Owners of private pools need a machine that cleans the floor and the walls by itself and keeps the dirt it collects. They lower it in, leave it to run, lift it out and empty it. The product is a robotic pool cleaner, fed through a floating cable from a poolside supply.

It works in chlorinated water at 10 to 30 °C and dries in full sun. It must sink upright and change its heading without being steered. The owner must be able to alter its path and empty its filter by hand, without tools. Children may be near it while it runs, so no moving part of the pump may be within reach of a finger.

The supply already exists: 24 V DC, 180 W, and 12 A for up to 3 s. The robot's own lead is a round two-core cable, 7 mm across, that ends in a swivel plug.

The maker is a plastics moulder with a hand-assembly bench. Its toolroom can build one mould, not two, for any left and right pair. Sealed electrical units must be leak-tested before final assembly.

| Subject | Target or limit |
|---|---|
| Yearly volume | 6,000 |
| Length, width, height, handle upright | 430, 480, 440 mm at most |
| Dry mass without floating cable | 10 kg at most |
| Running power | 110 W at 24 V |
| Travel speed | 12 m/min at least |
| Water filtered | 14 m³/h at least |
| Depth and sealing | 4 m, IP68 |
| Raised drain covers to cross | 8 mm |
| Lift at the handle, full of water | 200 N |
| Water trapped inside at lift-out | 120 N |
| Child's test finger | 8.6 mm across |
| Pull on the lead | 100 N |

---

**Light in the water, heavy out of it**

Two load cases differ widely. Under water the robot should weigh almost nothing, so that it can climb. At the rim it hangs full of water, with 200 N on the handle and 120 N on whatever closes its underside. The third case is a jam, where the drive pulls as hard as its current limit allows. At 4 m the seals see 0.4 bar.

**Holding on to a wall**

Something must press the robot against a wall. A pump that blows out of the side filters just as well but gives no such force. I draw water in underneath and blow it out of the top, so that the jet does the pressing.

The propeller is 64 mm across with 52 mm pitch, in a 66 mm throat. At 2,800 rpm its pitch speed is 0.052 × 46.7 = 2.4 m/s, which without slip is about 26 m³/h over the blades. I expect about 16 m³/h. The thrust is then ρQ²/A = 1,000 × 0.00444² / 0.00342 = 5.8 N. Foam floats under the dome, on the motor screen and on the lid bring the weight in water to an estimated 3 N. Climbing therefore needs a friction coefficient of about 0.5, which wet sponge on tile has yet to prove.

A ring under the outlet's twelve vanes keeps fingers out. It leaves 7.6 mm to the throat's wall. Inside it, an 8.6 mm finger fits between two vanes only with its centre at least 20 mm from the axis, and there it strikes the ring. With the lid off, though, a hand could reach the propeller from below, through the 21 mm gap between pump cover and deck. So 24 bars, moulded on the pump cover, stand round that gap and end 0.3 mm below the deck. Their openings are 6.9 to 7.3 mm wide and add up to 36 cm², against 34 in the throat. The flow and thrust this guard costs must be tested.

**One drive motor and a steering float**

The pump takes 90 W of the 110, which leaves 20 W to drive. Two motors and split rollers would steer better, but they need a second gearbox, case and set of seals. I use one 20 W motor with a 50:1 gearbox and let the handle steer.

The handle is a sealed tube that floats upright. Each end sits in a slider that locks in five places, 23 mm apart. With the sliders at opposite ends of their ±46 mm, the handle stands atan(92 / 322) = 16° across the robot, so its lift acts askew on a wall. A finger on each sprung button changes the setting.

**Foam grips, tracks carry the torque**

Two undivided sponge rollers, 80 mm across, bear and scrub. A toothed track on each side links them and runs 2.9 mm clear of the floor, so it takes over at steps and edges. The motor turns a 12-tooth pulley and the hubs have 22 teeth. That gives 99 × 12/22 = 54 rpm, or 13.6 m/min. The rated 0.94 N m becomes 1.72 N m at the rollers, or 43 N at the foam before bearing friction.

A track laid straight over the pulley would wrap it by only 44°, between one and two teeth. In a jam it must pull 2.2 / 0.0182 = 121 N. Two guide rollers under the pulley raise the wrap to about 220°, or seven teeth. The side plate's hump passes 0.9 mm above the track's outer edge, less than the 1.9 mm tooth height, to keep the track from jumping. It covers only that edge, so this is to be tested.

The guide rollers run on eccentric pins, which take up slack with a 4 mm key. The belt must be only just taut, because plain bearings brake under a tight one.

Both tracks tie the same two rollers, so the teeth at a roller's two ends must line up. A hub turned by one flat of the hexagonal tube shifts by 3⅔ teeth. Two keys therefore admit it only at half turns, which are 11 whole teeth apart.

**Two dry boxes in a wet chamber**

One case for both motors would save seals, but a fault would then condemn everything. Each motor gets its own cup, cover, O-ring and two lip seals rated at 5 bar. An M12 plug joins the two, so each is tested and exchanged alone. The pump motor loses 90 − 0.2 × 293 = 31 W. An aluminium sleeve and gap filler lead this to the case wall, at an estimated rise of 20 K.

The motors peak at 9.4 and 2.2 A, together 11.6 A. That is only 0.4 A inside the supply's 12 A, so the tolerance of both current limits must be worked out, and the limits lowered if it is more. The board's three plugs are all different, so the supply can't be plugged in past the fuse. The lead enters through a grommet, is squeezed by two clips and is anchored in the deck by a bush rated at 150 N. From there it runs slack to its gland, so that the drive unit can be lifted out.

**Emptying and lifting**

A bag that opens from above would have to share the top with the pump. I put it on a bottom lid instead, where it comes out with its dirt. Two intakes, 220 by 16 mm, have rubber flaps that fall shut when the pump stops. Four acetal tabs hold the lid, each with 120 / 4 = 30 N. Hooks 3.2 mm high in rebates of 1.5 mm would end 9.5 mm above the floor, and strike an 8 mm drain cover once the foam sinks more than 1.5 mm. These are 2.2 mm high in rebates of 2 mm, and end at 11 mm. At worst a hook sees 30 × 2.8 / 10.7 = 8 MPa, and the 1.5 mm of lid that rests on it 30 × 3.5 / 6.75 = 16 MPa; acetal yields at about 60 and PP at about 30. Large valves in the side walls drain the chamber as the robot leaves the water.

The handle tube is 48.3 by 3.7 mm PVC pipe. With 200 N in the middle of its 292 mm span it sees 14,600 / 5,370 = 2.7 MPa, of PVC's 45 or so. Each stainless pivot pin carries 100 N, at worst 34 mm from the root of its tapped hexagon: 3,400 / 25 = 136 MPa, where annealed 316 yields at about 205.

**What moulding asks of the shapes**

At 6,000 a year nearly all housings are injection moulded, with draft and few slides. ASA goes where the sun reaches, ABS inside and glass-filled PBT round the motors. Wheels and snaps are acetal and bushes are nylon, with 0.5 mm play because wet nylon closes its bore. Roller tubes are extruded PVC. The side plates are alike front to rear, so one mould serves both sides, and only the cable hole and the warning beside it are extra. The handle arms share a mould in the same way.

**Order of building, and of repair**

The body first gets its valves, tabs and handle locks. The tested drive unit and pump unit follow, then duct, dome and grille. One side plate lies flat as a nest for rollers, pulley and guide rollers; the body is lowered onto it, and the other side is stacked on top. Screen, lid and handle close the job. No plate screw shows outside, so all eight are driven from inside with a short driver. A roller change therefore means opening the lid and taking off a handle arm and a side plate.

**Check against the brief**

| Target | Verdict |
|---|---|
| Size | Met: 382 × 435 × 392 mm |
| Mass | To be weighed; 9 kg budgeted |
| Power | To be measured: 110 W with both motors at rated load, which leaves no margin for the board's own draw, so the pump must be slowed if it reads more; 11.6 A peak |
| Speed | Met with 24 V at the robot: 13.6 m/min, or 12.6 with foam worn down to the tracks; the latter allows a drop of only about 1 V in the floating cable, to be worked out from its length and tested |
| Flow | To be tested with the guard under the propeller; 16 m³/h expected without it |
| 4 m, IP68 | To be tested, unit by unit |
| Drain covers | Met on new foam: the lowest tabs are 11 mm up. Missed with the foam down to the tracks: 11 − 2.9 = 8.1 mm, less 0.25 mm of play in the bushes while they are dry, is 7.9 mm; swollen wet, they have 0.1 mm and leave 8.0 mm, with nothing to spare. Lid and tabs must sit higher, and a crossing on worn foam is to be tested; the tabs' thin hooks must be tested for strength and for closing by hand |
| Lift, 200 N | Tube and pins hold; brackets, inserts and arms to be tested |
| Trapped water, 120 N | Tabs hold by the sums; their thin hooks, the lid's edge on them and the lid's bending to be tested |
| Test finger | Met on the sizes, at the outlet and, with the lid off, at the bars under the deck; both to be probed, and the bars pushed to see that they don't give way |
| Lead, 100 N | Met by the bush's rating; its grip in the deck to be tested |
| Emptying and path setting by hand | Met, without tools, but for closing the lid over its tabs' thin hooks, which is to be tested |
| Sinking upright, changing heading | To be tested |
| Chlorine, full sun | Not shown: acetal, nylon and the polyurethane track must be soaked and weathered, and any grade that cracks replaced |

The weak spots are my own trade-offs, and stay open. Wall grip has little margin; if the sponge slips, the floats must grow. Steering by float is coarser than by two motors. Track tension depends on warmth and swelling, so it is set to 10 N in a 30 °C tank, and the track runs slightly slack in cold water. If it jumps in a jam at 10 °C, the hump must reach further over it. The lead must not be used to lift a full robot: 200 N can pull it through its 150 N bush. A warning, hot-stamped into the side plate beside the lead, says so: lift by the handle, never by the cable.

The release of the model that follows waits for the higher tabs and a crossing of an 8 mm cover on worn foam.

design.py (build123d, millimetres) builds the pieces and their assembly, and ends with product, the parts list, where each made piece names the folder of its shop programs. Its other words: bodies: what moves as one, the first standing still; joins: how the copies of a body hold; joints: a tree, each at 0 in the pose drawn; after: joints that move first; holds_by: the pair that keeps a setting, or hand, or load; flexible: thin and springy; stops: copies that meet at the end of a range; loops: pins that close a linkage; couples: gears, screws, belts and cables; rolls: how it runs on the floor; springs: their two ends; cables: drawn only; order: each copy with the way it comes from, and how far; show: about six seconds of the product at work; along: threaded on before the wire is fixed; in_place: wound, tied or threaded where it sits; yearly: how many are made in a year; spec: the ratings, loads, sizes and flows of such a product; turn: leaves its place by turning; drives: what moves each axis. Part 1 of 3:

FILE: design.py
"""Robotic pool cleaner. X runs along the rollers, the robot travels along Y, the drive is on the +X side."""
import functools
import math

from build123d import *


WALL = 3.5  # dome and side plates
DRAFT = 0.6  # degrees
GLASS_PILOT = 0.88  # screws' pilot holes in glass-filled plastic, as a share of their diameter

# Running gear: one toothed track a side runs round both roller hubs, under two guide rollers and over the pulley
PITCH, TRACK_TEETH, TRACK_W = 9.525, 96, 25.4  # the track is a timing belt 360 L 100, ISO 5296
CORD, TOOTH, TOOTH_TIP, FLANK = 0.38, 1.9, 3.25, 20  # the L section: its cords above the wheels' tips; its teeth, and their flanks in degrees
TRACK_BACK, TREAD = 1.3, 2.5  # the belt behind its cords, and the ribs of its cover
HUB_TEETH, PULLEY_TEETH = 22, 12
HUB_R, PULLEY_R = (n * PITCH / math.tau for n in (HUB_TEETH, PULLEY_TEETH))
FOAM_D, FOAM_L = 80, 228  # the foam bears and drives; the tracks, 3 mm higher, take over at steps and edges
AXLE_Y, AXLE_Z = 151, FOAM_D / 2
GUIDE_Y, GUIDE_Z = 28, 94
GUIDE_D = 25
# Each guide roller runs on an eccentric pin. A hexagon key in the side plate's small hole turns the pin clockwise, and two pawls hold it in a ratchet in the body.
# A side's two pins move the track's length by 10 mm: it goes on slack, and is set just taut, to 10 N in the test tank at 30 C, since a tight track brakes the plain bearings.
ECCENTRIC, GUIDE_PIN_D, GUIDE_FOOT_D, GUIDE_NOSE_D, GUIDE_KEY = 1.5, 12, 10, 8, 4
GUIDE_PIN_X, GUIDE_X, GUIDE_PIN_END = 147.3, (156.3, 185.5), 200  # the pin's ends, and the roller's room between them
RATCHET_TEETH, RATCHET_R, RATCHET_DEPTH, PAWL_W, PAWL_T = 30, 10, 0.8, 5, 1.4
GUIDE_CLICKS = (5, 27)  # the teeth at which the front and rear eccentrics stand
PULLEY_Z = 117.5
TRACK_X = 158.6
HUB_X, HUB_L, FLANGE_D, FLANGE_T = 127, 57.5, 71, 2.5
HEX_AF, HEX_WALL, HEX_L = 50, 5, 308  # roller tube
# Two keys in each hub enter keyways inside the tube, so that the teeth at a roller's two ends stand in line, as the two tracks need
KEYWAY_W, KEYWAY_DEPTH, HUB_KEY_T, HUB_KEY_L = 3, 2.5, 2.6, 6
HEX_BORE = HEX_AF - 2 * HEX_WALL
FOAM_BORE = HEX_AF - 1.5  # stretched onto the tube
STUB_D, STUB_L, STUB_GRIP, STUB_CHAMFER = 12.7, 40, 24.5, 0.8  # 1/2 in stub shafts
STUB_SEAT_D, STUB_SEAT_L = STUB_D - 0.1, STUB_GRIP - 0.4
CAP_SCREW_R = 19
WASHER_D, WASHER_T = 25.4, 1.6  # nylon thrust washers
BUSH_X, BUSH_D, BUSH_L, BUSH_FLANGE = 190.5, 17, 9, 1.2
BUSH_PLAY, BUSH_KEY = 0.5, 2.6  # wet nylon closes its bore by 0.3; the key's width
JOURNAL_D, JOURNAL_X, PULLEY_BORE = 17, 143, 9.4  # the pulley's slotted end; its bore clears the motor's shaft, so that the bushes take the track's pull
DRIVE_PIN_D, DRIVE_PIN_L, DRIVE_PIN_X, DRIVE_SLOT = 3, 16, 150, 3.6

# Dome
ARCH_Z, ARCH_R = 52, 189  # the circle on which dome and side plates meet
SEAM_X, SKIRT_Z = 151.5, 83.5  # the dome's lower corner
DOME_SWELL = {0: 22.5, 8: 24.5, 16: 28, 24: 27.5, 32: 22.5, 42: 15.5, 53: 9, 65: 3.6, 75: 1.7, 84: 1.2}  # degrees from the top: height above the arch
DOME_ROWS = {0: 1, 19: 1, 38: 1, 57: 0.99, 76: 0.96, 95: 0.86, 114: 0.66, 133: 0.36, 152: 0}  # x: share of that swell
PANEL_RISE = {0: 3.6, 8: 3.6, 16: 3.6, 24: 3.6, 32: 3.6, 42: 3.6, 53: 3.2, 65: 1.6, 75: 1.2, 84: 1}  # the raised panel at each end
PANEL_EDGE = [(0, 221), (30, 219.5), (60, 212.5), (92, 197), (122, 181), (154, 171)]  # x, z of its upper edge, where that starts to fall
PANEL_Y, PANEL_FALL = 110, 32  # from there outward, in degrees
STEP_Z = 131  # the ledge under the panel
GRILLE_D, GRILLE_Z, GRILLE_T, THROAT_D = 101, 263, 3, 66
VANES, GRILLE_SCREW_R = 12, 43.5
GUARD_R, GUARD_T, GUARD_H = 24.5, 1.8, 7  # a ring right under the vanes leaves no way to the propeller for a child's finger of 8.6 mm
BLEED_D = 4.5  # two holes let the air out from under the dome
DOME_SCREWS = [(x, y) for x in (-128, 128) for y in (-58, 58)]

# Side plate
FACE_X, FACE_Z, FACE_LEAN = 180, 100, 0.11  # its leaning upper face: x at that height, and the slope
SHOULDER_ROWS = [(0, 189.1, 189.4), (0.3, 188.7, 186), (0.58, 188, 181), (0.8, 186.8, 174.5), (0.94, 184.2, 167), (1, 179, 159)]  # share of the way to the face, half length, height
COVER_Y, COVER_LOW, COVER_TOP, COVER_EDGE = 184.5, 13.5, 122, 10
WAIST_Y, WAIST_Z, WAIST_RAMP, WAIST_BLEND = 100, 18.5, 14, 20  # its lower edge steps up between the axles
COVER_BLEND = 9  # from its top into the leaning face
COVER_X, COVER_Z, COVER_CROWN, COVER_LEAN = 210.5, 76, 80, (6, 8)  # crest of its crowned face, its radius, and degrees below and above it
COVER_CORNERS = (48, 29)  # upper, lower
HUMP_Z, HUMP_R, HUMP_BLEND = 144, 42, 30
LIP_X, LIP_Z, LIP_CORNER = 192.5, 79.5, 3  # the cover is cut back to here round the track
CAP_R, CAP_H = 21.5, 5  # the low cone over each axle
WINDOW_L, WINDOW_H, WINDOW_UP, WINDOW_BEVEL = 140, 23, 3, 2.6  # for the handle bracket; its upper edge is bevelled for the finger on the lock button
GRIP_R, GRIP_Z, GRIP_W, GRIP_Y, GRIP_DEPTH = 130, 211, 11, 44, 4  # the arched recess above the window
SCORE_Y = 51  # two score lines over the shoulder
TRIM_R, TRIM_W, TRIM_ARC, TRIM_TURN = 26.5, 8.6, 190, 27
TRIM_H = 3.3
TRIM_PEGS, PEG_D, PEG_L = (-65, 0, 65), 3.5, 5
PLATE_SCREWS = [(y, z) for y in (-80, 80) for z in (44, 100)]
CABLE_Y, CABLE_Z, GROMMET_HOLE = 112, 144, 12  # the cable's way in, on the drive side

# Handle
PIVOT_Z, HANDLE_R, HANDLE_TILT = 173, 191, 2
TUBE_D, TUBE_WALL = 48.3, 3.7  # 1 1/2 in pipe
SOCKET_D, SOCKET_X, SOCKET_END = 55.6, 146, 172
TUBE_L = 2 * SOCKET_END - 4
PLUG_L, TUBE_SCREW_X, TUBE_NUT_R = 22, 163, 18  # each arm is screwed to a nut in the tube's plug, from the rear
ARM_WALL, ARM_HUB_X = 3.3, 175
ARM_ROWS = [(-12, 212.5, 10.5), (5, 215, 11.5), (30, 216.5, 12), (60, 217.5, 12.5), (90, 217, 13.5), (118, 215.5, 15), (142, 213, 18), (162, 209, 21.5),
            (178, 204.5, 24.5), (191, 199.5, 25.5), (202, 193.5, 23), (210, 187, 17.5), (215.5, 180, 10.5)]  # height above the pivot, outer x, half width
ARM_EDGE = [(188, 18.5), (191.5, 24), (196.5, 36), (200, 53), (200.5, 77), (196, 108), (185.5, 134), (171, 153), (157, 166), (SOCKET_X, 175)]  # x and height of the open inner edge
# Below that the edge runs straight down, and not on to the side plate, which a stiff arm would strike at the full diagonal
ARM_RIBS = [(22, 122, 17), (119, 158, 23)]  # each a cross between two heights, and its half width
PIN_D, PIN_HEAD_D, PIN_HEAD_T, PIN_X, PIN_END = 8, 12, 5.5, 159.2, 208
# The head leaves the pin 8 mm of float, which the diagonal needs; at either end of it the hexagon is in the arm and the screw in the thread
PIN_HEX, PIN_HEX_L, PIN_THREAD_L, PIN_DRILL_L = 6.5, 13, 14, 18
NOTCH_PITCH, NOTCHES, SLOT_H = 23, 2, 11  # settings to each side of the middle
SLIDER_L, SLIDER_LOW, SLIDER_TOP, SLIDER_X = 54, -19, 16, 162.7
BUTTON_W, BUTTON_TOP, BUTTON_T, BUTTON_X, BUTTON_Y, BUTTON_TRAVEL = 10, 12, 3.6, 174, 18, 7  # the arm's foot clears its tongue at the full diagonal, at either end of the handle's float
FINGER_R = 5
STEM_W, STEM_L, STEM_PLAY = 13.4, 25, 0.5  # the button's stem is wider than its notch, so that it is guided over its whole length
BRACKET_X, BRACKET_SCREW_Y, BRACKET_EAR_T, INSERT_D, INSERT_L, INSERT_BOSS = 166, 85, 3, 8, 10, 16
SPRING_D, SPRING_WIRE, SPRING_L, SPRING_FREE = 5, 0.55, 25.5, 31.5

# Body: the filter chamber, open underneath
BODY_X, BODY_Y, BODY_Z, DECK_Z, BODY_WALL, BODY_SHOULDER = 147.5, 103, 15, 213, 3.5, 40
BOSS_X = 156.5  # where the side plates' posts meet it
# The lid comes off one edge at a time: each hand pinches a tab's lever against the lid's ear beside it, with 24 N, and the hooks then ride on the raised edge
TAB_X, TAB_Z, TAB_W, TAB_T, TAB_HOOK, TAB_LEVER = 120, 48, 16, 2.6, 2.8, 16
TAB_SUNK, TAB_NOSE = 2, 2.2  # each hook lies in a rebate of the lid, and is this high, so that it clears drain covers
PULL_W, PULL_OUT = 17.5, 10  # the lid's ears
BOLT_HOLE = 4.5  # for M4
VENT_X, VENT_D, VENT_STEM = -105, 22, 5  # air valve in the deck
DRAIN_Z, DRAIN_D, DRAIN_STEM = 61, 48, 6  # a valve in each side wall empties the chamber when the robot is lifted out
DRIVE_SEAT_X = 147  # the pads under the drive unit's screws
LEAD_X, CLIP_X, CLIP_Z = -78, (45, -10), 156  # the lead is anchored by a bush in the deck, and by two clips that squeeze it on the rear wall
CABLE_D, CLIP_D, CLIP_W, CLIP_T, CLIP_LINER, CLIP_REACH = 7, 6, 9, 0.8, 1.5, 12
ANCHOR_HOLE, ANCHOR_FLATS, ANCHOR_PANEL = 12.7, 11.4, 2.4  # the panel hole of that strain relief bush
ANCHOR_HEAD, ANCHOR_HEAD_T, ANCHOR_L, ANCHOR_BORE = 15.7, 6.6, 16.5, 7.2

# Motor cases: a cup, a cover and an O-ring each
CASE_D, CASE_WALL, CASE_FLANGE_D, COVER_T = 72, 3.8, 88, 4.4
CASE_SCREW_R, CASE_SCREWS, MOUNT_R, MOUNT_ANGLES = 47, 6, 52, (30, 150, 210, 330)
RING_D, RING_CORD = 76, 2.5
SHAFT_D, SEAL_D, SEAL_W, SEALS = 8, 22, 7, 2  # DIN 3760, in a seat bored to H8; the room between a shaft's two seals is packed with silicone grease
DRIVE_PILOT, PUMP_PILOT, PILOT_H = 14, 25, 2  # the motors' spigots
HEAD_RING_D, HEAD_RING_CORD, SQUEEZED = 4, 1, 0.78  # O-rings under the motors' screws; all grooves are this share of the cord deep
GLAND_R, GLAND_PITCH = 43.5, 1.5
DRIVE_X, DRIVE_CUP_L, DRIVE_GLANDS = 122, 81, (33, 64)  # motor face; glands for supply and pump, behind that face
GEARBOX_D, GEARBOX_L, GEARBOX_OFF, DRIVE_MOTOR_D, DRIVE_MOTOR_L, DRIVE_SHAFT_L = 48, 20, 7, 38, 50, 34
DRIVE_MOTOR_SCREWS = [(-20, -GEARBOX_OFF), (20, -GEARBOX_OFF), (0, -GEARBOX_OFF - 20)]
BOARD_L, BOARD_W, BOARD_T, BOARD_UP, BOARD_IN = 54, 60, 1.6, 16.5, 21  # above the shaft, and behind the motor face
SOCKET_Y = (13, 1.5, -12)  # sockets for drive motor, supply and pump: no two are alike, and the supply's plug is too wide for either motor's
SOCKET_PITCH, SOCKET_PIN, SOCKET_PEG = 3, 8.92, 4.6  # Micro-Fit+, for supply and pump; pins and peg behind the mouth
SUPPLY_POLES, PUMP_POLES = 3, 2  # the supply's middle pole stays empty
SUPPLY_SPAN, PUMP_SPAN = ((poles - 1) * SOCKET_PITCH for poles in (SUPPLY_POLES, PUMP_POLES))
PLUG_OUT, PLUG_Z, CORE_D, CORE_BEND = 7, 2.2, 1.8, 5.5  # the cores are 16 AWG
XH_PITCH, XH_PIN, XH_PIN_W, XH_HOLE = 2.5, 9.2, 0.64, 1  # JST XH, for the drive motor; pins behind the mouth, and their holes
XH_W, XH_H, XH_L, XH_FOOT = 7.4, 6.1, 7, 11.5  # its shroud, and the length over its feet
XH_PLUG_W, XH_PLUG_H, XH_PLUG_IN, XH_PLUG_OUT, XH_CORE_D = 5.7, 4.1, 4.7, 2.8, 1.6  # the drive motor's cores are 22 AWG
DRIVE_TERMINAL, PUMP_TERMINAL = 14, 18  # from the motors' axes
PUMP_Z, PUMP_CUP_L, PUMP_PORT = 184, 114, 30  # motor face; the lead's socket, under that face
PORT_D, PORT_FLANGE, PORT_NOSE, PORT_PLUG_D, PORT_PLUG_L = 12, 4, 10, 16, 46  # M12 power connector, IEC 61076-2-111, on a gland's thread
PUMP_MOTOR_D, PUMP_MOTOR_L, PUMP_SHAFT_L, PUMP_FLAT_L = 63, 98, 47, 15
PUMP_MOTOR_SCREWS = [(25, 0), (0, 25), (-25, 0), (0, -25)]
INLET_R, INLET_BARS, INLET_BAR_T, INLET_BAR_W = 42.5, 24, 2.4, 4.2  # bars round the propeller's inlet, 7.3 mm apart at most, keep fingers out when the lid is off
SLEEVE_D, SLEEVE_L, SLEEVE_TOP, SLEEVE_GAP = 69, 90, 5, 14  # heat sleeve on the pump motor, with a gap for the cores
FILLER_BEAD = 1
PROP_D, PROP_PITCH, PROP_BLADES, PROP_HUB_D, PROP_HUB_L, PROP_BORE_L = 64, 52, 3, 15, 18, 14.5
DUCT_TOP, DUCT_FLANGE_D, DUCT_T = 248, 118, 3

# Cable gland M16 x 1.5
CABLE_GLAND_D = 16  # entry thread, major diameter
CABLE_GLAND_TL = 8  # length of the entry thread, from the hexagon
CABLE_GLAND_RING = 1  # sealing ring under the hexagon, squeezed
CABLE_GLAND_S = 19  # spanner size of body and dome nut
CABLE_GLAND_H = 23  # height above the panel, tightened
CABLE_GLAND_HEX = 5.5  # top of the body's hexagon above the panel
CABLE_GLAND_NECK = 16.1  # neck inside the dome nut
CABLE_GLAND_SEAL = 13.2  # outside of the seal
CABLE_GLAND_CMAX = 10  # thickest cable

# Lid, bag and screen
# The lid is 11.5 mm off the floor and its lock tabs 11 mm: with the foam worn down to the tracks, 8.1 mm are left for drain covers
LID_T, LIP_TOP, BAG_T, HEM_GAP = 3.5, 30, 2, 1.8  # the bag's hem is squeezed by a tenth between lip and wall
INTAKE_Y, INTAKE_L, INTAKE_W, INTAKE_TOP = 63.5, 220, 16, 40
FLAP_Y, FLAP_T, FLAP_W, FLAP_OPEN, ROD_D, ROD_HOLE = 79, 2.4, 27, 70, 3, 3.1
# The wires' legs stand before the ends of the flaps' rods and keep them in; their tops hold the bag up under the body's shoulders, which take its pull
WIRE_D, WIRE_X, WIRE_Y, WIRE_TOP, WIRE_BEND = 5, 126, FLAP_Y, 196, 20
BAG_X, BAG_LOW, HEM_TOP = 135, 40, 46  # half length and lower edge of the felt; the hem is sewn on over that edge
SADDLE_Z, LOBE_R, LOBE_LEAN = 60, 8.5, 5  # the bag's middle, under the motors; its bends, and the degrees by which its inner sides lean
SCREEN_X, SCREEN_Y, SCREEN_H, SCREEN_T, SCREEN_SCREW_Y = (-139, 101), 41, 28, 3, 24
# The floats leave the robot about 3 N heavy in water and level, with its lift above its weight, so that it sinks upright
TRIM_FLOAT, MOTOR_FLOAT = (130, 96, 30), (92, 76, 70)
SADDLE_FLOAT_X, SADDLE_FLOAT_Z = (61, 143), 170  # under the dome, over the drive
FLOAT_X, FLOAT_POST = (-68, 68, -92), 21  # two on the lid, one on the screen
SWIVEL_AT, SWIVEL_D, SWIVEL_L = (130, 290), 30, 80


def slope(degrees):
    return math.tan(math.radians(degrees))


def polar(r, degrees):
    return r * math.cos(math.radians(degrees)), r * math.sin(math.radians(degrees))


def mirrored(rows):
    """A table of the half x >= 0, continued to the other side."""
    return [(-a, b) for a, b in reversed(list(rows)) if a] + list(rows)


def across(x, y=0, z=0):
    """The plane square to the rollers at x, with y across and z up."""
    return Plane((x, y, z), x_dir=(0, 1, 0), z_dir=(1, 0, 0))


def level(z, x=0, y=0):
    return Plane((x, y, z), x_dir=(1, 0, 0), z_dir=(0, 0, 1))


def cone(d, start, end, draft=DRAFT):
    """A boss or core pin, d across at start, that narrows toward end (widens, if draft is negative)."""
    way = Vector(end) - Vector(start)
    plane = Plane(start, z_dir=way)
    return Solid.make_cone(d / 2, d / 2 - way.length * slope(draft), way.length, plane) if draft else Solid.make_cylinder(d / 2, way.length, plane)


def boss(d, z0, z1, at=(0, 0), draft=DRAFT):
    return cone(d, (*at, z0), (*at, z1), draft)


def side_boss(d, x0, x1, at, draft=DRAFT):
    return cone(d, (x0, *at), (x1, *at), draft)


def slab(x, y, z):
    return Solid.make_box(x[1] - x[0], y[1] - y[0], z[1] - z[0], Plane((x[0], y[0], z[0])))


def prism(plane, corners, length, draft=0):
    with BuildPart() as part:
        with BuildSketch(plane):
            Polygon(*corners, align=None)
        extrude(amount=length, dir=plane.z_dir, taper=draft)
    return part.part


def pad(plane, width, height, radius, length, draft=DRAFT):
    """A rounded rectangle, centred on the plane, that narrows away from it (widens, if draft is negative)."""
    with BuildPart() as part:
        for way, inset in ((0, 0), (length, abs(length) * slope(draft))):
            with BuildSketch(plane.offset(way)):
                if radius:
                    RectangleRounded(width - 2 * inset, height - 2 * inset, max(radius - inset, 0.3))
                else:
                    Rectangle(width - 2 * inset, height - 2 * inset)
        loft(ruled=True)
    return part.part


def turned(profile):
    """A solid of revolution about Z from (radius, z) corners."""
    with BuildPart() as part:
        with BuildSketch(Plane.XZ):
            Polygon(*profile, align=None)
        revolve(axis=Axis.Z)
    return part.part


def pilot(d, mouth, floor, relief=0, share=0.82):
    """The cored hole, share x d across, with its lead-in, for a thread-forming screw of diameter d; over the length relief it clears the screw."""
    depth, r = (Vector(floor) - Vector(mouth)).length, share * d / 2
    lead = [(0.58 * d, -0.1), (0.58 * d - relief * slope(DRAFT), relief)] if relief else [(0.53 * d, -0.1)]
    return Plane(mouth, z_dir=Vector(floor) - Vector(mouth)) * turned([(0, -0.1), *lead, (r, relief + 0.5), (r - (depth - relief) * slope(DRAFT), depth), (0, depth)])


# ---------------------------------------------------------------- dome and outlet

def seam_x(z):
    return SEAM_X - (z - SKIRT_Z) * slope(DRAFT)


@functools.cache
def dome_skin(inset=0.0, raised=False):
    """The solid under the dome's surface, or under the surface of its raised panels."""
    sections = []
    for x, share in mirrored(DOME_ROWS.items()):
        angles = [a for a, _ in mirrored(DOME_SWELL.items())]
        radii = [ARCH_R + share * DOME_SWELL[abs(a)] + raised * PANEL_RISE[abs(a)] * (0.25 + 0.75 * share) - inset for a in angles]
        points = [Vector(x, 0, ARCH_Z) + Vector(0, *polar(r, 90 - a)) for a, r in zip(angles, radii)]
        sections.append(Wire([Edge.make_spline(points, parameters=[a - angles[0] for a in angles]), Edge.make_line(points[-1], points[0])]))
    return Solid.make_loft(sections)


def dome_step(inset, floor):
    """What lies in front of the nearly upright step under the front panel, down to floor."""
    sections = []
    for x, share in mirrored(DOME_ROWS.items()):
        y = math.sqrt((ARCH_R + share * DOME_SWELL[65] - inset) ** 2 - (STEP_Z - ARCH_Z) ** 2) - 0.9 * (inset == 0)
        corners = [(-y - (STEP_Z - floor) * slope(2), floor), (-y + 25 * slope(2), STEP_Z + 25), (-y - 30, STEP_Z + 25), (-y - 30, floor - 8)]
        sections.append(Wire.make_polygon([(1.03 * x, *c) for c in corners]))
    return Solid.make_loft(sections)


def dome_panel(inset):
    """The bell-shaped panel on the front; its upper edge falls outward."""
    with BuildPart() as panel:
        with BuildSketch(Plane.XZ.offset(PANEL_Y)):
            with BuildLine():
                edge = Spline(*[(x, z - inset * (1.2 + 0.3 * (40 < abs(x) < 110))) for x, z in mirrored(PANEL_EDGE)])
                Polyline(edge @ 1, ((edge @ 1).X, 110), ((edge @ 0).X, 110), edge @ 0)
            make_face()
        extrude(amount=95, dir=(0, -1, -slope(PANEL_FALL)))
        split(bisect_by=level(STEP_Z - 3 if inset else STEP_Z + 0.7))
        add(dome_skin(inset, True), mode=Mode.INTERSECT)
        if inset:
            add(dome_step(inset, STEP_Z - 20), mode=Mode.SUBTRACT)
    return panel.part


def dome_blank(grow=0):
    """What is kept between the two seams, above the skirt's edge."""
    top = GRILLE_Z + 10
    return prism(Plane.XZ.offset(-220), [(-SEAM_X - grow, SKIRT_Z - grow), (SEAM_X + grow, SKIRT_Z - grow), (seam_x(top) + grow, top), (-seam_x(top) - grow, top)], 440)


def make_dome():
    seat = GRILLE_Z - GRILLE_T
    with BuildPart() as dome:
        add(dome_skin())
        with PolarLocations(0, 2):
            add(dome_panel(0))
            add(dome_step(0, STEP_Z), mode=Mode.SUBTRACT)
        add(dome_blank(), mode=Mode.INTERSECT)
        add(dome_skin(WALL), mode=Mode.SUBTRACT)
        with PolarLocations(0, 2):
            add(dome_panel(WALL), mode=Mode.SUBTRACT)
        add(boss(GRILLE_D + 5, seat + 1.4, seat - 2.6))  # seat of the grille
        add([boss(GRILLE_D + 0.8, seat, GRILLE_Z + 5, draft=-1), boss(GRILLE_D - 2.4, seat - 4, seat + 1, draft=-1)], mode=Mode.SUBTRACT)
        for at in DOME_SCREWS:
            roof = max(p.Z for p, _ in dome_skin(WALL).find_intersection_points(Axis((*at, 0), (0, 0, 1))))
            add(boss(8.2, DECK_Z, GRILLE_Z, at, -DRAFT) & dome_skin(WALL / 2))
            add(pilot(4.2, (*at, DECK_Z), (*at, roof - 0.5)), mode=Mode.SUBTRACT)
    return dome.part


GRILLE_SCREWS = [polar(GRILLE_SCREW_R, a) for a in (45, 135, 225, 315)]
BLEEDS = [polar(GRILLE_SCREW_R - 1, a) for a in (0, 180)]
GRILLE_FOOT = GRILLE_Z - 5.6  # where its screw pockets stand on the duct


def make_outlet_grille():
    low, r = DUCT_TOP + 0.3, THROAT_D / 2
    with BuildPart() as vane:
        for z, thick in ((low, 1.5), (GRILLE_Z, 1.9)):
            with BuildSketch(level(z)):
                with BuildLine(mode=Mode.PRIVATE) as curve:
                    ThreePointArc(polar(5.8, 0), polar(20, 9), polar(r + 1.2, 32))
                SlotArc(curve.edge(), thick)
        loft(ruled=True)
    with BuildPart() as grille:
        add(turned([(r + 0.3, low), (r + 2.6, low), (r + 2.8, GRILLE_Z - GRILLE_T), (GRILLE_D / 2 - 0.1, GRILLE_Z - GRILLE_T), (GRILLE_D / 2, GRILLE_Z), (r, GRILLE_Z)]))
        add(boss(14, GRILLE_Z, low))
        with PolarLocations(0, VANES):
            add(vane.part)
        add(boss(9, low, GRILLE_Z - 2.5), mode=Mode.SUBTRACT)
        add([boss(10.6, GRILLE_Z - 1, GRILLE_FOOT, at) for at in GRILLE_SCREWS])
        for at in GRILLE_SCREWS:
            add([boss(7.4, GRILLE_Z, GRILLE_FOOT + 2.4, at), boss(3.8, GRILLE_FOOT - 1, GRILLE_Z, at, 0)], mode=Mode.SUBTRACT)
        with BuildSketch(level(GRILLE_Z)):  # shallow arcs between the screws
            with BuildLine(mode=Mode.PRIVATE) as arcs:
                for a in range(-27, 333, 90):
                    CenterArc((0, 0), GRILLE_SCREW_R - 1, a, 54)
            for arc in arcs.edges():
                SlotArc(arc, 7)
        extrude(amount=-1, mode=Mode.SUBTRACT)
        add([boss(BLEED_D, GRILLE_Z - GRILLE_T, GRILLE_Z, at, 0) for at in BLEEDS], mode=Mode.SUBTRACT)
    return grille.part


# ---------------------------------------------------------------- side plates

def face_x(z):
    return FACE_X - (z - FACE_Z) * FACE_LEAN


def face_plane(y, z, depth=0):
    """The plane of the side plate's leaning face, or that much behind it."""
    return Plane((face_x(z), y, z), x_dir=(0, 1, 0), z_dir=(1, 0, FACE_LEAN)).offset(-depth)


@functools.cache
def arch_skin(inset=0.0):
    """The arched wall: half ellipses from the seam out to the leaning face."""
    sections, start = [], SEAM_X - 2.5 - inset / 3
    for share, half, height in SHOULDER_ROWS:
        lean = share * FACE_LEAN
        plane = Plane((start + share * (face_x(ARCH_Z) - inset - start), 0, ARCH_Z), x_dir=(0, 1, 0), z_dir=(1, 0, lean))
        less = inset * (1 - 0.8 * share ** 4)
        points = [plane.from_local_coords(((half - less) * c, (height - less) * math.hypot(1, lean) * s)) for c, s in (polar(1, 180 * k / 16) for k in range(17))]
        sections.append(Wire([Edge.make_spline(points, parameters=list(range(17))), Edge.make_line(points[-1], points[0])]))
    return Solid.make_loft(sections)


def cover_x(z):
    return COVER_X - abs(z - COVER_Z) * slope(COVER_LEAN[z > COVER_Z])


def cover_plane(y, z, depth=0):
    """The plane of the track cover's lower face, or that much behind it."""
    return Plane((cover_x(z), y, z), x_dir=(0, 1, 0), z_dir=(1, 0, -slope(COVER_LEAN[0]))).offset(-depth)


def cover_outline(x, inset):
    top = COVER_TOP - inset
    with BuildSketch(across(x)) as outline:
        with Locations((0, (COVER_TOP + COVER_LOW) / 2)):
            Rectangle(2 * (COVER_Y - inset), top - COVER_LOW - inset)
        fillet(outline.vertices().group_by(Axis.Y)[-1], COVER_CORNERS[0] - inset)
        fillet(outline.vertices().group_by(Axis.Y)[0], COVER_CORNERS[1] - inset)
        with Locations((0, HUMP_Z - HUMP_R)):
            Circle(HUMP_R - inset)
        fillet(outline.vertices().filter_by(lambda v: abs(v.Y - top) < 0.01 and abs(v.X) < HUMP_R), HUMP_BLEND + inset)
        half = [(WAIST_Y + inset / 6 + 2 * WAIST_RAMP, 2 * COVER_LOW - WAIST_Z + inset), (WAIST_Y + inset / 6, WAIST_Z + inset)]
        Polygon(*half, *[(-y, z) for y, z in reversed(half)], align=None, mode=Mode.SUBTRACT)
        for z, radius in ((WAIST_Z, WAIST_BLEND + inset), (COVER_LOW, WAIST_BLEND - inset)):
            fillet(outline.vertices().filter_by(lambda v: abs(v.Y - z - inset) < 0.01 and abs(v.X) < WAIST_Y + WAIST_RAMP + 2), radius)
    return outline.sketch


@functools.cache
def cover_skin(inset=0.0):
    """The track cover, with its crowned face, its hump over the pulley and a low cone over each axle."""
    root, draft = 164 - inset, 1.5
    with BuildPart() as cover:
        extrude(cover_outline(root, inset - (FACE_X - root) * slope(draft)), COVER_X + 1 - root, taper=draft)
        with BuildSketch(Plane.XZ) as crown:
            Polygon((root - 1, 0), *[(cover_x(z) - inset, z) for z in (0, COVER_Z, HUMP_Z + 10)], (root - 1, HUMP_Z + 10), align=None)
            fillet(crown.vertices().sort_by(Axis.X)[-1], COVER_CROWN - inset)
        extrude(amount=COVER_Y + 5, both=True, mode=Mode.INTERSECT)
        fillet(cover.edges().filter_by(lambda e: e.center().X > LIP_X and e.length < 2 * AXLE_Y), COVER_EDGE - inset)
        for way in (-1, 1):
            r = CAP_R - inset
            add(cover_plane(way * AXLE_Y, AXLE_Z, inset) * turned([(0, -6), (r + 1, -6), (r, -1.5), (r - 1.5, 0.5), (0, CAP_H)]))
    return cover.part


def cover_blend(inset):
    """The cove between the cover's top and the leaning face; it runs out at the arch's shoulders."""
    top, out, steps, sunk = Wire(cover_outline(FACE_X, inset).edges().filter_by(lambda e: e.center().Z > COVER_Z + 10)), Vector(1, 0, 0), 36, 0.2
    sections = []
    for k in range(steps + 1):
        way = 0.115 + 0.77 * k / steps
        at, up = top @ way, out.cross(top % way)
        up *= math.copysign(1, up.Z)
        r = (COVER_BLEND + inset) * (1 - 0.8 * max(0, 1 - min(k, steps - k) / 4) ** 2)
        corner = Vector(face_x(at.Z) - inset, at.Y, at.Z) - (out + up) * sunk
        on_face, on_cover = corner + (up - out * FACE_LEAN * up.Z) * r, corner + (out - up * slope(1.5)) * r
        back = [on_cover, on_cover - up, corner - out - up, on_face - out, on_face]
        sections.append(Wire([Edge.make_three_point_arc(on_face, corner + (on_face + on_cover - corner * 2) * 0.28, on_cover), *(Edge.make_line(a, b) for a, b in zip(back, back[1:]))]))
    return Solid.make_loft(sections)


@functools.cache
def plate_skin(inset=0.0):
    with BuildPart() as skin:
        add([arch_skin(inset), cover_skin(inset)])
        add(cover_blend(inset))
    return skin.part


def track_opening(grow=0):
    """What is cut away below the skirt and behind the seam."""
    gap, top = 0.2 + grow, GRILLE_Z
    with BuildPart() as opening:
        with BuildSketch(Plane.XZ) as outline:
            Polygon((100, -50), (LIP_X + grow, -50), (LIP_X + grow, LIP_Z + grow), (SEAM_X + gap, SKIRT_Z + grow), (seam_x(top) + gap, top), (100, top), align=None)
            fillet(outline.vertices().group_by(Axis.X)[-1].sort_by(Axis.Y)[-1], LIP_CORNER + grow)
        extrude(amount=220, both=True)
    return opening.part


def grip_recess(grow):
    """The arched recess above the window, as a solid that reaches out through the wall."""
    with BuildPart() as recess:
        for x, more in ((face_x(GRIP_Z) - GRIP_DEPTH - grow, grow), (face_x(GRIP_Z) + 10, grow + 0.6 * (1 if grow == 0 else 0.8))):
            with BuildSketch(across(x, 0, GRIP_Z - GRIP_R)):
                Circle(GRIP_R + GRIP_W / 2 + more)
                Circle(GRIP_R - GRIP_W / 2 - more, mode=Mode.SUBTRACT)
                Rectangle(2 * (GRIP_Y + more), 2 * GRIP_R, align=(Align.CENTER, Align.MIN), mode=Mode.INTERSECT)
        loft(ruled=True)
    return recess.part


def trim_place(way):
    """Where the trim lies on the side plate, round the front (-1) or rear (1) axle."""
    return cover_plane(way * AXLE_Y, AXLE_Z).location * Rot(0, 0, 90 + way * TRIM_TURN)


BUSHES = [(-AXLE_Y, AXLE_Z), (AXLE_Y, AXLE_Z), (0, PULLEY_Z)]
GUIDES = [(-GUIDE_Y, GUIDE_Z), (GUIDE_Y, GUIDE_Z)]
TRIM_HOLES = [trim_place(way) * Pos(*polar(TRIM_R, a)) for way in (-1, 1) for a in TRIM_PEGS]


def window():
    with BuildPart() as opening:
        for depth, up in ((WINDOW_BEVEL, 0), (-1, WINDOW_BEVEL + 1)):
            with BuildSketch(face_plane(0, PIVOT_Z + WINDOW_UP + up, depth)):
                RectangleRounded(WINDOW_L - 2 + up / 5, WINDOW_H - 0.4, 5)
        loft(ruled=True)
        add(pad(across(160, 0, PIVOT_Z + WINDOW_UP), WINDOW_L, WINDOW_H, 5, 20, -1))
    return opening.part


@functools.cache
def side_plate():
    """The moulding that both side plates are drilled from."""
    root = COVER_X + 1
    with BuildPart() as inside:  # ribs, bush seats, pin seats and screw posts
        add([pad(across(root, 0, z), 2 * y, 2.2, 0, -15) for y, z in ((AXLE_Y - 10, 44), (130, 100))])
        add([pad(across(root, y, 72), 2.2, 56, 0, -14) for y in (-80, 0, 80)])
        add([side_boss(BUSH_D + 5, BUSH_X, root, at, -DRAFT) for at in BUSHES])
        add([side_boss(GUIDE_NOSE_D + 5.5, GUIDE_X[1], root, at, -DRAFT) for at in GUIDES])
        add([side_boss(9.4, BOSS_X, root, at, -DRAFT) for at in PLATE_SCREWS])
        add([across(BUSH_X, *at) * turned([(0, -1), (BUSH_D / 2 + 1.5, -1), (BUSH_D / 2, 0.5), (BUSH_D / 2 - 24.5 * slope(DRAFT), 25), (0, 25)]) for at in BUSHES], mode=Mode.SUBTRACT)
        add([pad(across(BUSH_X - 1, y, z + BUSH_D / 2 + 1), BUSH_KEY + 0.4, 5, 0, 5) for y, z in BUSHES], mode=Mode.SUBTRACT)  # keyways
        add([pilot(4.8, (BOSS_X, *at), (root + 1, *at), 13) for at in PLATE_SCREWS], mode=Mode.SUBTRACT)
        add(cover_skin(WALL / 2) + slab((BOSS_X - 1, FACE_X), (-BODY_Y, BODY_Y), (AXLE_Z - 10, COVER_TOP - 10)), mode=Mode.INTERSECT)  # the posts reach on to the body
    with BuildPart() as plate:
        add(plate_skin())
        add([plate_skin(WALL), track_opening()], mode=Mode.SUBTRACT)
        add(grip_recess(2.8) & arch_skin(WALL / 2))
        add(grip_recess(0), mode=Mode.SUBTRACT)
        for y in (-SCORE_Y, SCORE_Y):
            add(slab((140, FACE_X), (y - 0.6, y + 0.6), (GRIP_Z - 3, GRILLE_Z)) - arch_skin(0.8), mode=Mode.SUBTRACT)
        add(window(), mode=Mode.SUBTRACT)
        add(inside.part)
        for at in GUIDES:
            add([side_boss(GUIDE_NOSE_D + 0.2, GUIDE_X[1], GUIDE_PIN_END + 0.5, at), side_boss(GUIDE_NOSE_D + 1.6, GUIDE_X[1], GUIDE_X[1] + 1, at, 45),
                 side_boss(GUIDE_KEY + 1, GUIDE_PIN_END, root, at, -DRAFT)], mode=Mode.SUBTRACT)
    return plate.part


def make_side_plate():
    with BuildPart() as plate:
        add(side_plate())
        with Locations(TRIM_HOLES):
            Hole(PEG_D / 2, PEG_L)
    return plate.part


def make_drive_side_plate():
    with BuildPart() as plate:
        add(make_side_plate())
        with Locations(face_plane(CABLE_Y, CABLE_Z)):
            Hole(GROMMET_HOLE / 2, 2 * WALL)  # beside it the plate is hot-stamped: Lift by the handle, never by the cable
    return plate.part


def make_axle_trim():
    with BuildPart() as trim:
        with BuildSketch(Plane.XZ.rotated((0, 0, -TRIM_ARC / 2))):
            with Locations((TRIM_R, TRIM_H - TRIM_W / 2)):
                Circle(TRIM_W / 2)
        revolve(axis=Axis.Z, revolution_arc=TRIM_ARC)
        for end in trim.faces().filter_by(GeomType.PLANE):
            middle = end.center()
            add(Solid.make_sphere(TRIM_W / 2 - 0.02, Plane(middle)))
        split(bisect_by=Plane.XY)
        for a in TRIM_PEGS:  # cemented into the side plate
            add(Pos(*polar(TRIM_R, a)) * turned([(0, 0.5 - PEG_L), (PEG_D / 2 - 0.5, 0.5 - PEG_L), (PEG_D / 2 - 0.1, -2.8), (PEG_D / 2 - 0.05, 1), (0, 1)]))
    return trim.part


# ---------------------------------------------------------------- handle

@functools.cache
def arm_skin(inset=0.0):
    """D-shaped sections up the arm, whose pivot is at z = 0."""
    sections, draft = [], slope(1.2)
    for k, (z, x, half) in enumerate(ARM_ROWS):
        low, high = ARM_ROWS[max(k - 1, 0)], ARM_ROWS[min(k + 1, len(ARM_ROWS) - 1)]
        x -= inset * math.hypot(1, (high[1] - low[1]) / (high[0] - low[0]))
        half -= inset * math.hypot(1, (high[2] - low[2]) / (high[0] - low[0]))
        z += inset * ((k == 0) - 0.7 * (k == len(ARM_ROWS) - 1))
        nose, back = 1.1 * half, SOCKET_X - 4 - inset
        wide, fall = half + (x - nose - back) * draft, draft * ((k == len(ARM_ROWS) - 1) - (k == 0))
        at = lambda px, py: Vector(px, py, z + (x - px) * fall)
        points = [at(x - nose + nose * s, half * c) for c, s in (polar(1, 30 * i) for i in range(7))]
        corners = [points[-1], at(back, -wide), at(back, wide), points[0]]
        ways = [(corners[3] - corners[2]).normalized(), (corners[1] - corners[0]).normalized()]
        sections.append(Wire([Edge.make_spline(points, ways), *(Edge.make_line(a, b) for a, b in zip(corners, corners[1:]))]))
    return Solid.make_loft(sections)


def arm_opening(grow=0):
    """All that lies inboard of the arm's open edge."""
    with BuildPart() as opening:
        with BuildSketch(Plane.XZ):
            with BuildLine():
                edge = Spline(*[(x + grow, z) for x, z in ARM_EDGE])
                Polyline(edge @ 1, (SOCKET_X + grow, 280), (100, 280), (100, -60), (ARM_EDGE[0][0] + grow, -60), edge @ 0)
            make_face()
        extrude(amount=70, both=True)
    return opening.part


@functools.cache
def arm_moulding():
    tube, foot, outer = (0, HANDLE_R), ARM_EDGE[0][0], max(x for _, x, _ in ARM_ROWS)
    with BuildPart() as ribs:
        for low, high, half in ARM_RIBS:
            for way in (-1, 1):
                run = Vector(0, 2 * way * half, high - low)
                add(pad(Plane((outer, 0, (low + high) / 2), x_dir=run, z_dir=(1, 0, 0)), run.length, 2.6, 0, SOCKET_X - outer, 0.55))
        add(pad(across(outer, 0, 0), 26, 2.4, 0, foot - outer))
        add(arm_skin(ARM_WALL / 2), mode=Mode.INTERSECT)
        add(arm_opening(0.8), mode=Mode.SUBTRACT)
    with BuildPart() as collar:  # it stops where the arm's core draws out
        add(across(SOCKET_X, *tube) * turned([(0, 0), (SOCKET_D / 2 + 0.7, 0), (SOCKET_D / 2 + 0.7 - 2.5 * slope(DRAFT), 2.5), (SOCKET_D / 2 - 0.5, 4), (0, 4)]))
        split(bisect_by=level(HANDLE_R - 15))
    with BuildPart() as arm:
        add(arm_skin())
        add([arm_skin(ARM_WALL), arm_opening()], mode=Mode.SUBTRACT)
        add(ribs.part)
        add(side_boss(SOCKET_D + 0.2, SOCKET_X, outer, tube, -DRAFT) & arm_skin(ARM_WALL / 2))  # the socket's wall runs on to the skin
        add(side_boss(PIN_D + 5, ARM_HUB_X, outer, (0, 0), -DRAFT) & arm_skin(ARM_WALL / 2))  # hub for the pivot pin
        add(across(SOCKET_X, *tube) * turned([(0, 0), (SOCKET_D / 2, 0), (SOCKET_D / 2 - 0.3, 27), (SOCKET_D / 2 - 1, 29), (SOCKET_D / 2 - 3, 30), (0, 30)]))
        add(collar.part)
        add(across(SOCKET_X, *tube) * turned([(0, -1), (TUBE_D / 2 + 2, -1), (TUBE_D / 2 + 0.3, 0.7), (TUBE_D / 2 + 0.05, SOCKET_END - SOCKET_X), (0, SOCKET_END - SOCKET_X)]), mode=Mode.SUBTRACT)
        add(side_boss(TUBE_D - 0.6, SOCKET_END - 1, outer, tube) & arm_skin(ARM_WALL + 0.2), mode=Mode.SUBTRACT)
        key = PIN_END - PIN_HEX_L + 0.5
        add(across(0) * turned([(0, ARM_HUB_X), (PIN_D / 2 + 1.2, ARM_HUB_X), (PIN_D / 2 + 0.26, ARM_HUB_X + 1), (PIN_D / 2 + 0.05, key), (2.2, key + 1.8),
                                (2.2, PIN_END + 3), (4.4, PIN_END + 3), (4.6, outer + 2), (0, outer + 2)]), mode=Mode.SUBTRACT)
        with BuildSketch(across(PIN_END)):  # the pin's hexagon lies in this, so that its screw can be done up and undone
            RegularPolygon(PIN_HEX / 2 + 0.05, 6, major_radius=False)
        extrude(amount=key - PIN_END - 0.5, taper=-DRAFT, mode=Mode.SUBTRACT)
    return arm.part


def from_below(x, y, z):
    return Plane((x, y, z), x_dir=(1, 0, 0), z_dir=(0, 0, -1))


# Where the tube's screws enter the right and left arms' sockets, the tube and the plug: at the rear, where a straight driver reaches them
TUBE_TURNS = [Pos(0, 0, HANDLE_R) * Rot(way * 90, 0, 0) for way in (1, -1)]
ARM_HOLES = [turn * from_below(TUBE_SCREW_X, 0, (TUBE_SCREW_X - SOCKET_X) * slope(DRAFT) - SOCKET_D / 2).location for turn in TUBE_TURNS]
TUBE_HOLES = [Plane((x, TUBE_D / 2, 0), z_dir=(0, 1, 0)) for x in (-TUBE_SCREW_X, TUBE_SCREW_X)]
PLUG_HOLE = Plane((0, TUBE_WALL - TUBE_D / 2, TUBE_SCREW_X - TUBE_L / 2), x_dir=(0, 0, 1), z_dir=(0, -1, 0))


def make_handle_arm(hand=0):
    with BuildPart() as arm:
        add(arm_moulding())
        with Locations(ARM_HOLES[hand]):
            Hole(BOLT_HOLE / 2, 6)
    return arm.part


def make_left_handle_arm():
    return make_handle_arm(1)


def make_handle_tube():
    with BuildPart() as tube:
        with BuildSketch(Plane.YZ):
            Circle(TUBE_D / 2)
            Circle(TUBE_D / 2 - TUBE_WALL, mode=Mode.SUBTRACT)
        extrude(amount=TUBE_L / 2, both=True)
        with Locations(TUBE_HOLES):
            Hole(BOLT_HOLE / 2, 6)
    return tube.part


def plug_moulding():
    r, floor, nut = TUBE_D / 2 - TUBE_WALL - 0.05, 2.4 - PLUG_L, PLUG_HOLE.origin.Z
    with BuildPart() as plug:
        add(turned([(r - 2.1, 2), (TUBE_D / 2 - 0.2, 2), (TUBE_D / 2 - 0.2, 0), (r, 0), (r - (PLUG_L - 0.6) * slope(DRAFT), 0.6 - PLUG_L), (r - 0.8, -PLUG_L), (0, -PLUG_L), (0, floor), (r - 2.4, floor)]))
        add(pad(level(floor - 1, 0, 3.4 - TUBE_NUT_R), 11, 8, 0, -floor))  # cage for the nut
        add(pad(level(1, 0, 2.6 - TUBE_NUT_R), 7.3, 5.5, 0, nut - 3.7), mode=Mode.SUBTRACT)
        add(pad(level(1, 0, 4.6 - TUBE_NUT_R), 5.2, 9.6, 0, floor - 1), mode=Mode.SUBTRACT)
    return plug.part


def make_tube_plug():  # cemented in; its floor lies inboard of the screw, so that the tube stays dry and floats
    with BuildPart() as plug:
        add(plug_moulding())
        with Locations(PLUG_HOLE):
            Hole(BOLT_HOLE / 2, 3.5)
    return plug.part


PIN_L = PIN_END - PIN_X
PIN_PROFILE = [(0, -PIN_HEAD_T), (2, -PIN_HEAD_T), (PIN_HEAD_D / 2, -2), (PIN_HEAD_D / 2, -0.4), (PIN_D / 2, 0), (PIN_D / 2, PIN_L - 1), (PIN_D / 2 - 1, PIN_L), (0, PIN_L)]


def pin_blank():
    with BuildPart() as pin:
        add(turned(PIN_PROFILE))
        with BuildSketch(level(PIN_L)):
            Circle(PIN_D)
            RegularPolygon(PIN_HEX / 2, 6, major_radius=False, mode=Mode.SUBTRACT)
        extrude(amount=-PIN_HEX_L, mode=Mode.SUBTRACT)
    return pin.part


def make_pivot_pin():  # its head is coned on both sides, so that it can rock in the slider and against the body
    floor, thread = PIN_L - PIN_DRILL_L, PIN_L - PIN_THREAD_L
    with BuildPart() as pin:
        add(pin_blank())
        add(turned([(0, floor - 1), (1.65, floor), (1.65, thread), (2, thread), (2, PIN_L), (0, PIN_L)]), mode=Mode.SUBTRACT)  # M4
    return pin.part


def wall_x(z):
    """The outside of the body's side wall."""
    return BODY_X - (z - BODY_Z) * slope(DRAFT)


SLIDER_BACK = wall_x(PIVOT_Z + SLIDER_TOP) + 0.25
SLIDER_MID = (SLIDER_BACK + SLIDER_X) / 2
SLIDE_TRAVEL = NOTCHES * NOTCH_PITCH
POCKET_X = SLIDER_X - SLIDER_BACK - 5.6  # the slider's pockets, from back to front


def bracket_ears(grow):
    """The room that the body's two bosses take under the bracket's ears, or that much more."""
    width = INSERT_BOSS + 0.2 + 2 * grow
    return pad(across(BOSS_X + grow), 2 * BRACKET_SCREW_Y + width, width, width / 2 - 0.1, wall_x(PIVOT_Z) - 1 - BOSS_X - grow, -DRAFT)

def make_handle_bracket():
    inner_l, inner_h, mid = SLIDER_L + 2 * SLIDE_TRAVEL + 0.4, SLIDER_TOP - SLIDER_LOW + 0.4, (SLIDER_TOP + SLIDER_LOW) / 2
    back, front = wall_x(PIVOT_Z) - 1, BRACKET_X - 3
    with BuildPart() as bracket:
        add(bracket_ears(BRACKET_EAR_T))
        add([bracket_ears(0), *(side_boss(5.4, BOSS_X, BRACKET_X, (y, 0), 0) for y in (-BRACKET_SCREW_Y, BRACKET_SCREW_Y))], mode=Mode.SUBTRACT)
        add(pad(across(BRACKET_X, 0, mid), inner_l + 5.2, inner_h + 5.2, 3, back - BRACKET_X, -DRAFT))
        split(bisect_by=Plane((wall_x(PIVOT_Z), 0, 0), z_dir=(1, 0, slope(DRAFT))))
        add(pad(across(front, 0, mid), inner_l, inner_h, 0.5, back - front, -DRAFT), mode=Mode.SUBTRACT)
        with BuildSketch(across(front)):
            RectangleRounded(2 * (SLIDE_TRAVEL + BUTTON_Y) + BUTTON_W + 0.6, SLOT_H, 0.5)
            with Locations((NOTCH_PITCH / 2 - BUTTON_Y, BUTTON_TOP / 2)), GridLocations(NOTCH_PITCH, 1, 2 * NOTCHES + 2, 1):
                Rectangle(BUTTON_W + 0.6, BUTTON_TOP)
        extrude(amount=4, mode=Mode.SUBTRACT)
    return bracket.part


def button_notch():
    return pad(level(SLIDER_TOP, SLIDER_X - 1, -BUTTON_Y), 6, BUTTON_W + 0.7, 0, BUTTON_TOP - BUTTON_T - BUTTON_TRAVEL - SLIDER_TOP)


def pin_way(back):
    """The pin goes in from the back; its hole is oval, so that it can rock 16 degrees each way."""
    with BuildPart() as way:
        add(side_boss(PIN_HEAD_D + 2, back, SLIDER_MID, (0, 0), 0))
        with BuildSketch(across(SLIDER_MID)):
            SlotOverall(PIN_D + 1.4, PIN_D + 0.6)
        extrude(amount=SLIDER_X + 1 - SLIDER_MID)
    return way.part


def make_handle_slider():
    depth, height, floor = SLIDER_X - SLIDER_BACK, SLIDER_TOP - SLIDER_LOW, SLIDER_LOW + 2.5
    with BuildPart() as slider:
        add(pad(level(SLIDER_TOP, SLIDER_MID), depth, SLIDER_L, 1.5, -height))
        for y, width in ((-BUTTON_Y, STEM_W + STEM_PLAY), (0, 2 * BUTTON_Y - STEM_W - 4), (BUTTON_Y, STEM_W + STEM_PLAY)):
            add(pad(level(SLIDER_TOP, SLIDER_MID, y), POCKET_X, width, 0.6, floor - SLIDER_TOP), mode=Mode.SUBTRACT)
        add([button_notch(), pin_way(SLIDER_BACK - 1)], mode=Mode.SUBTRACT)
    return slider.part


def finger_hollow():
    """Across the button's tongue, so that a wet fingertip doesn't roll off."""
    return cone(2 * FINGER_R, *[(BUTTON_X - 4, y, BUTTON_TOP + FINGER_R - 1.2) for y in (-BUTTON_W, BUTTON_W)], 0)


def make_lock_button():
    depth, top, seat = POCKET_X - STEM_PLAY, SLIDER_TOP - 0.3, SLIDER_LOW + 2.5 + SPRING_L
    with BuildPart() as button:
        add([pad(level(BUTTON_TOP, SLIDER_MID), depth, STEM_W, 0.6, z - BUTTON_TOP) for z in (top, top - STEM_L)])
        add(pad(level(BUTTON_TOP, (SLIDER_MID + BUTTON_X) / 2), BUTTON_X - SLIDER_MID, BUTTON_W, 2, -BUTTON_T))
        add([boss(SPRING_D + 0.8, top - STEM_L, seat, (SLIDER_MID, 0)), pad(level(top, SLIDER_MID), depth - 4.6, STEM_W - 4.6, 1, seat + 2.4 - top)], mode=Mode.SUBTRACT)
        add(finger_hollow(), mode=Mode.SUBTRACT)
    return button.part


def make_lock_spring():
    with BuildPart() as spring:
        with BuildSketch():
            Circle(SPRING_D / 2)
            Circle(SPRING_D / 2 - SPRING_WIRE, mode=Mode.SUBTRACT)
        extrude(amount=SPRING_L)
    return spring.part


# ---------------------------------------------------------------- running gear

CLICK = 360 / RATCHET_TEETH
GUIDE_PINS = [across(0, *at).location * Rot(0, 0, clicks * CLICK) for at, clicks in zip(GUIDES, GUIDE_CLICKS)]
GUIDE_AXES = [(at.Y, at.Z) for at in ((pin * Pos(ECCENTRIC, 0)).position for pin in GUIDE_PINS)]
GUIDE_MID = sum(GUIDE_X) / 2

# The wheels that the track passes, from its lower run forward: centre and pitch radius (negative where its back bears)
GUIDE_R = GUIDE_D / 2 + TRACK_BACK + TREAD
WHEELS = [(BUSHES[0], HUB_R), (GUIDE_AXES[0], -GUIDE_R), (BUSHES[2], PULLEY_R), (GUIDE_AXES[1], -GUIDE_R), (BUSHES[1], HUB_R)]


@functools.cache
def track_line(out=0.0):
    """The track's pitch line in y and z, or a line that much further out; it starts in the middle of the lower run."""
    normals = [math.degrees(math.atan2(b[1] - a[1], b[0] - a[0]) + math.acos((ra - rb) / math.dist(a, b))) for (a, ra), (b, rb) in zip(WHEELS, WHEELS[1:])]
    first, edges = Vector(0, AXLE_Z - HUB_R - out), []
    last = first
    for (centre, r), start, end in zip(WHEELS, [270] + normals, normals + [270]):
        sweep_angle = -((start - end) % 360) if r > 0 else (end - start) % 360
        arc = [Vector(centre) + polar(r + out, start + f * sweep_angle) for f in (0, 0.5, 1)]
        edges += [Edge.make_line(last, arc[0]), Edge.make_three_point_arc(*arc)]
        last = arc[-1]
    return edges + [Edge.make_line(last, first)]


TRACK_L = sum(e.length for e in track_line())


def track_place(teeth):
    """The place that many teeth along the pitch line, with its y pointing out of the loop."""
    way = teeth * TRACK_L / TRACK_TEETH
    for edge in track_line():
        if way <= edge.length:
            along = edge % (way / edge.length)
            return Location(edge @ (way / edge.length), (0, 0, math.degrees(math.atan2(along.Y, along.X))))
        way -= edge.length


def make_track():  # a round endless belt, drawn as it lies on its wheels
    tip, root = TOOTH_TIP / 2, TOOTH_TIP / 2 + (CORD + TOOTH) * slope(FLANK)
    with BuildPart() as track:
        with BuildSketch():
            add(Face(Wire(track_line(TRACK_BACK + TREAD)), [Wire(track_line(-CORD))]))
            with Locations([track_place(k) for k in range(TRACK_TEETH)]):
                Polygon((-root, 0), (-tip, -CORD - TOOTH), (tip, -CORD - TOOTH), (root, 0), align=None)
            with Locations([track_place(k + 0.5) for k in range(TRACK_TEETH)]):
                Polygon((-1.2, TRACK_BACK), (1.2, TRACK_BACK), (2.2, TRACK_BACK + TREAD + 1), (-2.2, TRACK_BACK + TREAD + 1), align=None, mode=Mode.SUBTRACT)
        extrude(amount=TRACK_W)
    return track.part


def tooth_gap(pitch_r, z0, z1):
    """One gap of a toothed wheel on +X; it widens from z0 to z1, for draft."""
    with BuildPart() as gap:
        for z, more in ((z0, 0), (z1, abs(z1 - z0) * slope(DRAFT))):
            root, half = pitch_r - CORD - TOOTH - 0.2 - more, TOOTH_TIP / 2 + 0.15 + 0.7 * more
            with BuildSketch(level(z)):
                Polygon((root, -half), (root + 4, -half - 4 * slope(FLANK)), (root + 4, half + 4 * slope(FLANK)), (root, half), align=None)
        loft(ruled=True)
    return gap.part


HUB_TEETH_AT, HUB_STEP = TRACK_X - HUB_X - 0.5, HEX_L / 2 - HUB_X  # from the inner flange
CAP_SCREWS = [polar(CAP_SCREW_R, a) for a in (0, 120, 240)]


def hub_moulding():
    tip, web = HUB_R - CORD - TRACK_W / 2 * slope(DRAFT), HUB_L - 2.8  # the teeth have their full size in the track's middle
    drum, key_r = tip + HUB_L * slope(DRAFT), HEX_BORE / 2 - KEYWAY_DEPTH
    ribs = [(HEX_AF / 2 - 0.05, drum - 2.8), (HEX_AF / 2 - 2.8, tip - 4.25)]
    with BuildPart() as hub:
        add(turned([(drum - 2.2, 0), (FLANGE_D / 2, 0), (FLANGE_D / 2 - 0.1, FLANGE_T), (drum, FLANGE_T), (tip + 0.01, HUB_L - 0.6), (tip - 0.6, HUB_L), (0, HUB_L), (0, web),
                    (tip - 4.4, web), (tip - 4.1, HUB_STEP), (drum - 3.3, HUB_STEP), (drum - 3, 0.8)]))
        with PolarLocations(0, HUB_TEETH):
            add(tooth_gap(HUB_R, HUB_TEETH_AT, HUB_L + 1), mode=Mode.SUBTRACT)
        with PolarLocations(0, 2):  # drain grooves along the drum
            add(pad(level(FLANGE_T, drum + 1), 4, 3, 0, HUB_TEETH_AT, -DRAFT), mode=Mode.SUBTRACT)
        with PolarLocations(0, 6, 30):  # ribs that grip the hexagonal tube's flats
            for y in (-8, 8):
                add([pad(level(z0, (r0 + r1) / 2, y), r1 - r0, thick, 0, z1 - z0) for (r0, r1), thick, z0, z1 in zip(ribs, (2, 2.7), (HUB_STEP + 0.5, web + 1), (1, HUB_STEP))])
        add(boss(2 * (drum - 3.4), 0.9, 5, draft=45), mode=Mode.SUBTRACT)  # their lead-in
        with PolarLocations(0, 2, 90):  # keys for the tube's keyways, each on a rib
            for r1, z1 in ((tip - 3.4, HUB_STEP + 1), (HEX_BORE / 2 + KEYWAY_DEPTH, HUB_STEP - HUB_KEY_L)):
                add(pad(level(web + 1, (key_r + r1) / 2), r1 - key_r, HUB_KEY_T, 0, z1 - web - 1))
        add(boss(STUB_D + 5.8, web + 1, HUB_L - STUB_GRIP - 2.4))
        with PolarLocations(0, 3, 60):
            add(pad(level(web + 1, tip / 2 + 2), tip - 10, 2, 0, -20))
        add([boss(6.4, web + 1, HUB_L - 10, at) for at in CAP_SCREWS])
        add([pilot(2.9, (*at, HUB_L), (*at, HUB_L - 8.2)) for at in CAP_SCREWS], mode=Mode.SUBTRACT)
        add([boss(STUB_D - 1.5, HUB_L, 0), boss(STUB_D + 1, HUB_L, HUB_L - 1.5, draft=45)], mode=Mode.SUBTRACT)
    return hub.part


def make_roller_hub():
    with BuildPart() as hub:
        add(hub_moulding())
        floor = HUB_L - STUB_SEAT_L
        add(turned([(0, floor - STUB_SEAT_D / 2 / slope(59)), (STUB_SEAT_D / 2, floor), (STUB_SEAT_D / 2, HUB_L), (0, HUB_L)]), mode=Mode.SUBTRACT)  # drilled for the stub shaft
    return hub.part


def make_hub_flange():
    with BuildPart() as flange:
        add(turned([(STUB_D / 2 + 0.1, 0), (FLANGE_D / 2 + 1, 0), (FLANGE_D / 2 + 0.9, FLANGE_T - 0.8), (FLANGE_D / 2, FLANGE_T), (STUB_D / 2 + 0.2, FLANGE_T)]))
        with Locations(CAP_SCREWS):
            Hole(1.6, FLANGE_T)
    return flange.part


def make_stub_shaft():  # knurled where it is pressed into the hub
    with BuildPart() as shaft:
        Cylinder(STUB_D / 2, STUB_L, align=(Align.CENTER, Align.CENTER, Align.MIN))
        chamfer(shaft.edges().filter_by(GeomType.CIRCLE), STUB_CHAMFER)
    return shaft.part


def make_roller_tube():
    with BuildPart() as tube:
        with BuildSketch():
            RegularPolygon(HEX_AF / 2, 6, major_radius=False, rotation=0)
            RegularPolygon(HEX_BORE / 2, 6, major_radius=False, mode=Mode.SUBTRACT)
            Rectangle(KEYWAY_W, HEX_BORE + 2 * KEYWAY_DEPTH, mode=Mode.SUBTRACT)  # keyways
        extrude(amount=HEX_L / 2, both=True)
    return tube.part


def make_foam_sleeve():
    with BuildPart() as sleeve:
        Cylinder(FOAM_D / 2, FOAM_L)
        fillet(sleeve.edges().filter_by(GeomType.CIRCLE), 6)
        with BuildSketch():
            RegularPolygon(FOAM_BORE / 2, 6, major_radius=False)
        extrude(amount=FOAM_L, both=True, mode=Mode.SUBTRACT)
    return sleeve.part


def make_axle_bush():
    r, seat = (STUB_D + BUSH_PLAY) / 2, BUSH_D / 2 + 0.05
    with BuildPart() as bush:
        add(turned([(r + 0.6, -BUSH_FLANGE), (BUSH_D / 2 + 3, -BUSH_FLANGE), (BUSH_D / 2 + 3, 0), (seat, 0), (seat - (BUSH_L - 0.8) * slope(DRAFT), BUSH_L - 0.8), (BUSH_D / 2 - 0.6, BUSH_L), (r, BUSH_L), (r + 0.1, 0.6 - BUSH_FLANGE)]))
        add(pad(level(0, 0, BUSH_D / 2 + 1), BUSH_KEY, 3, 0, 3.5))  # key, since a press fit in wet plastic creeps loose
    return bush.part
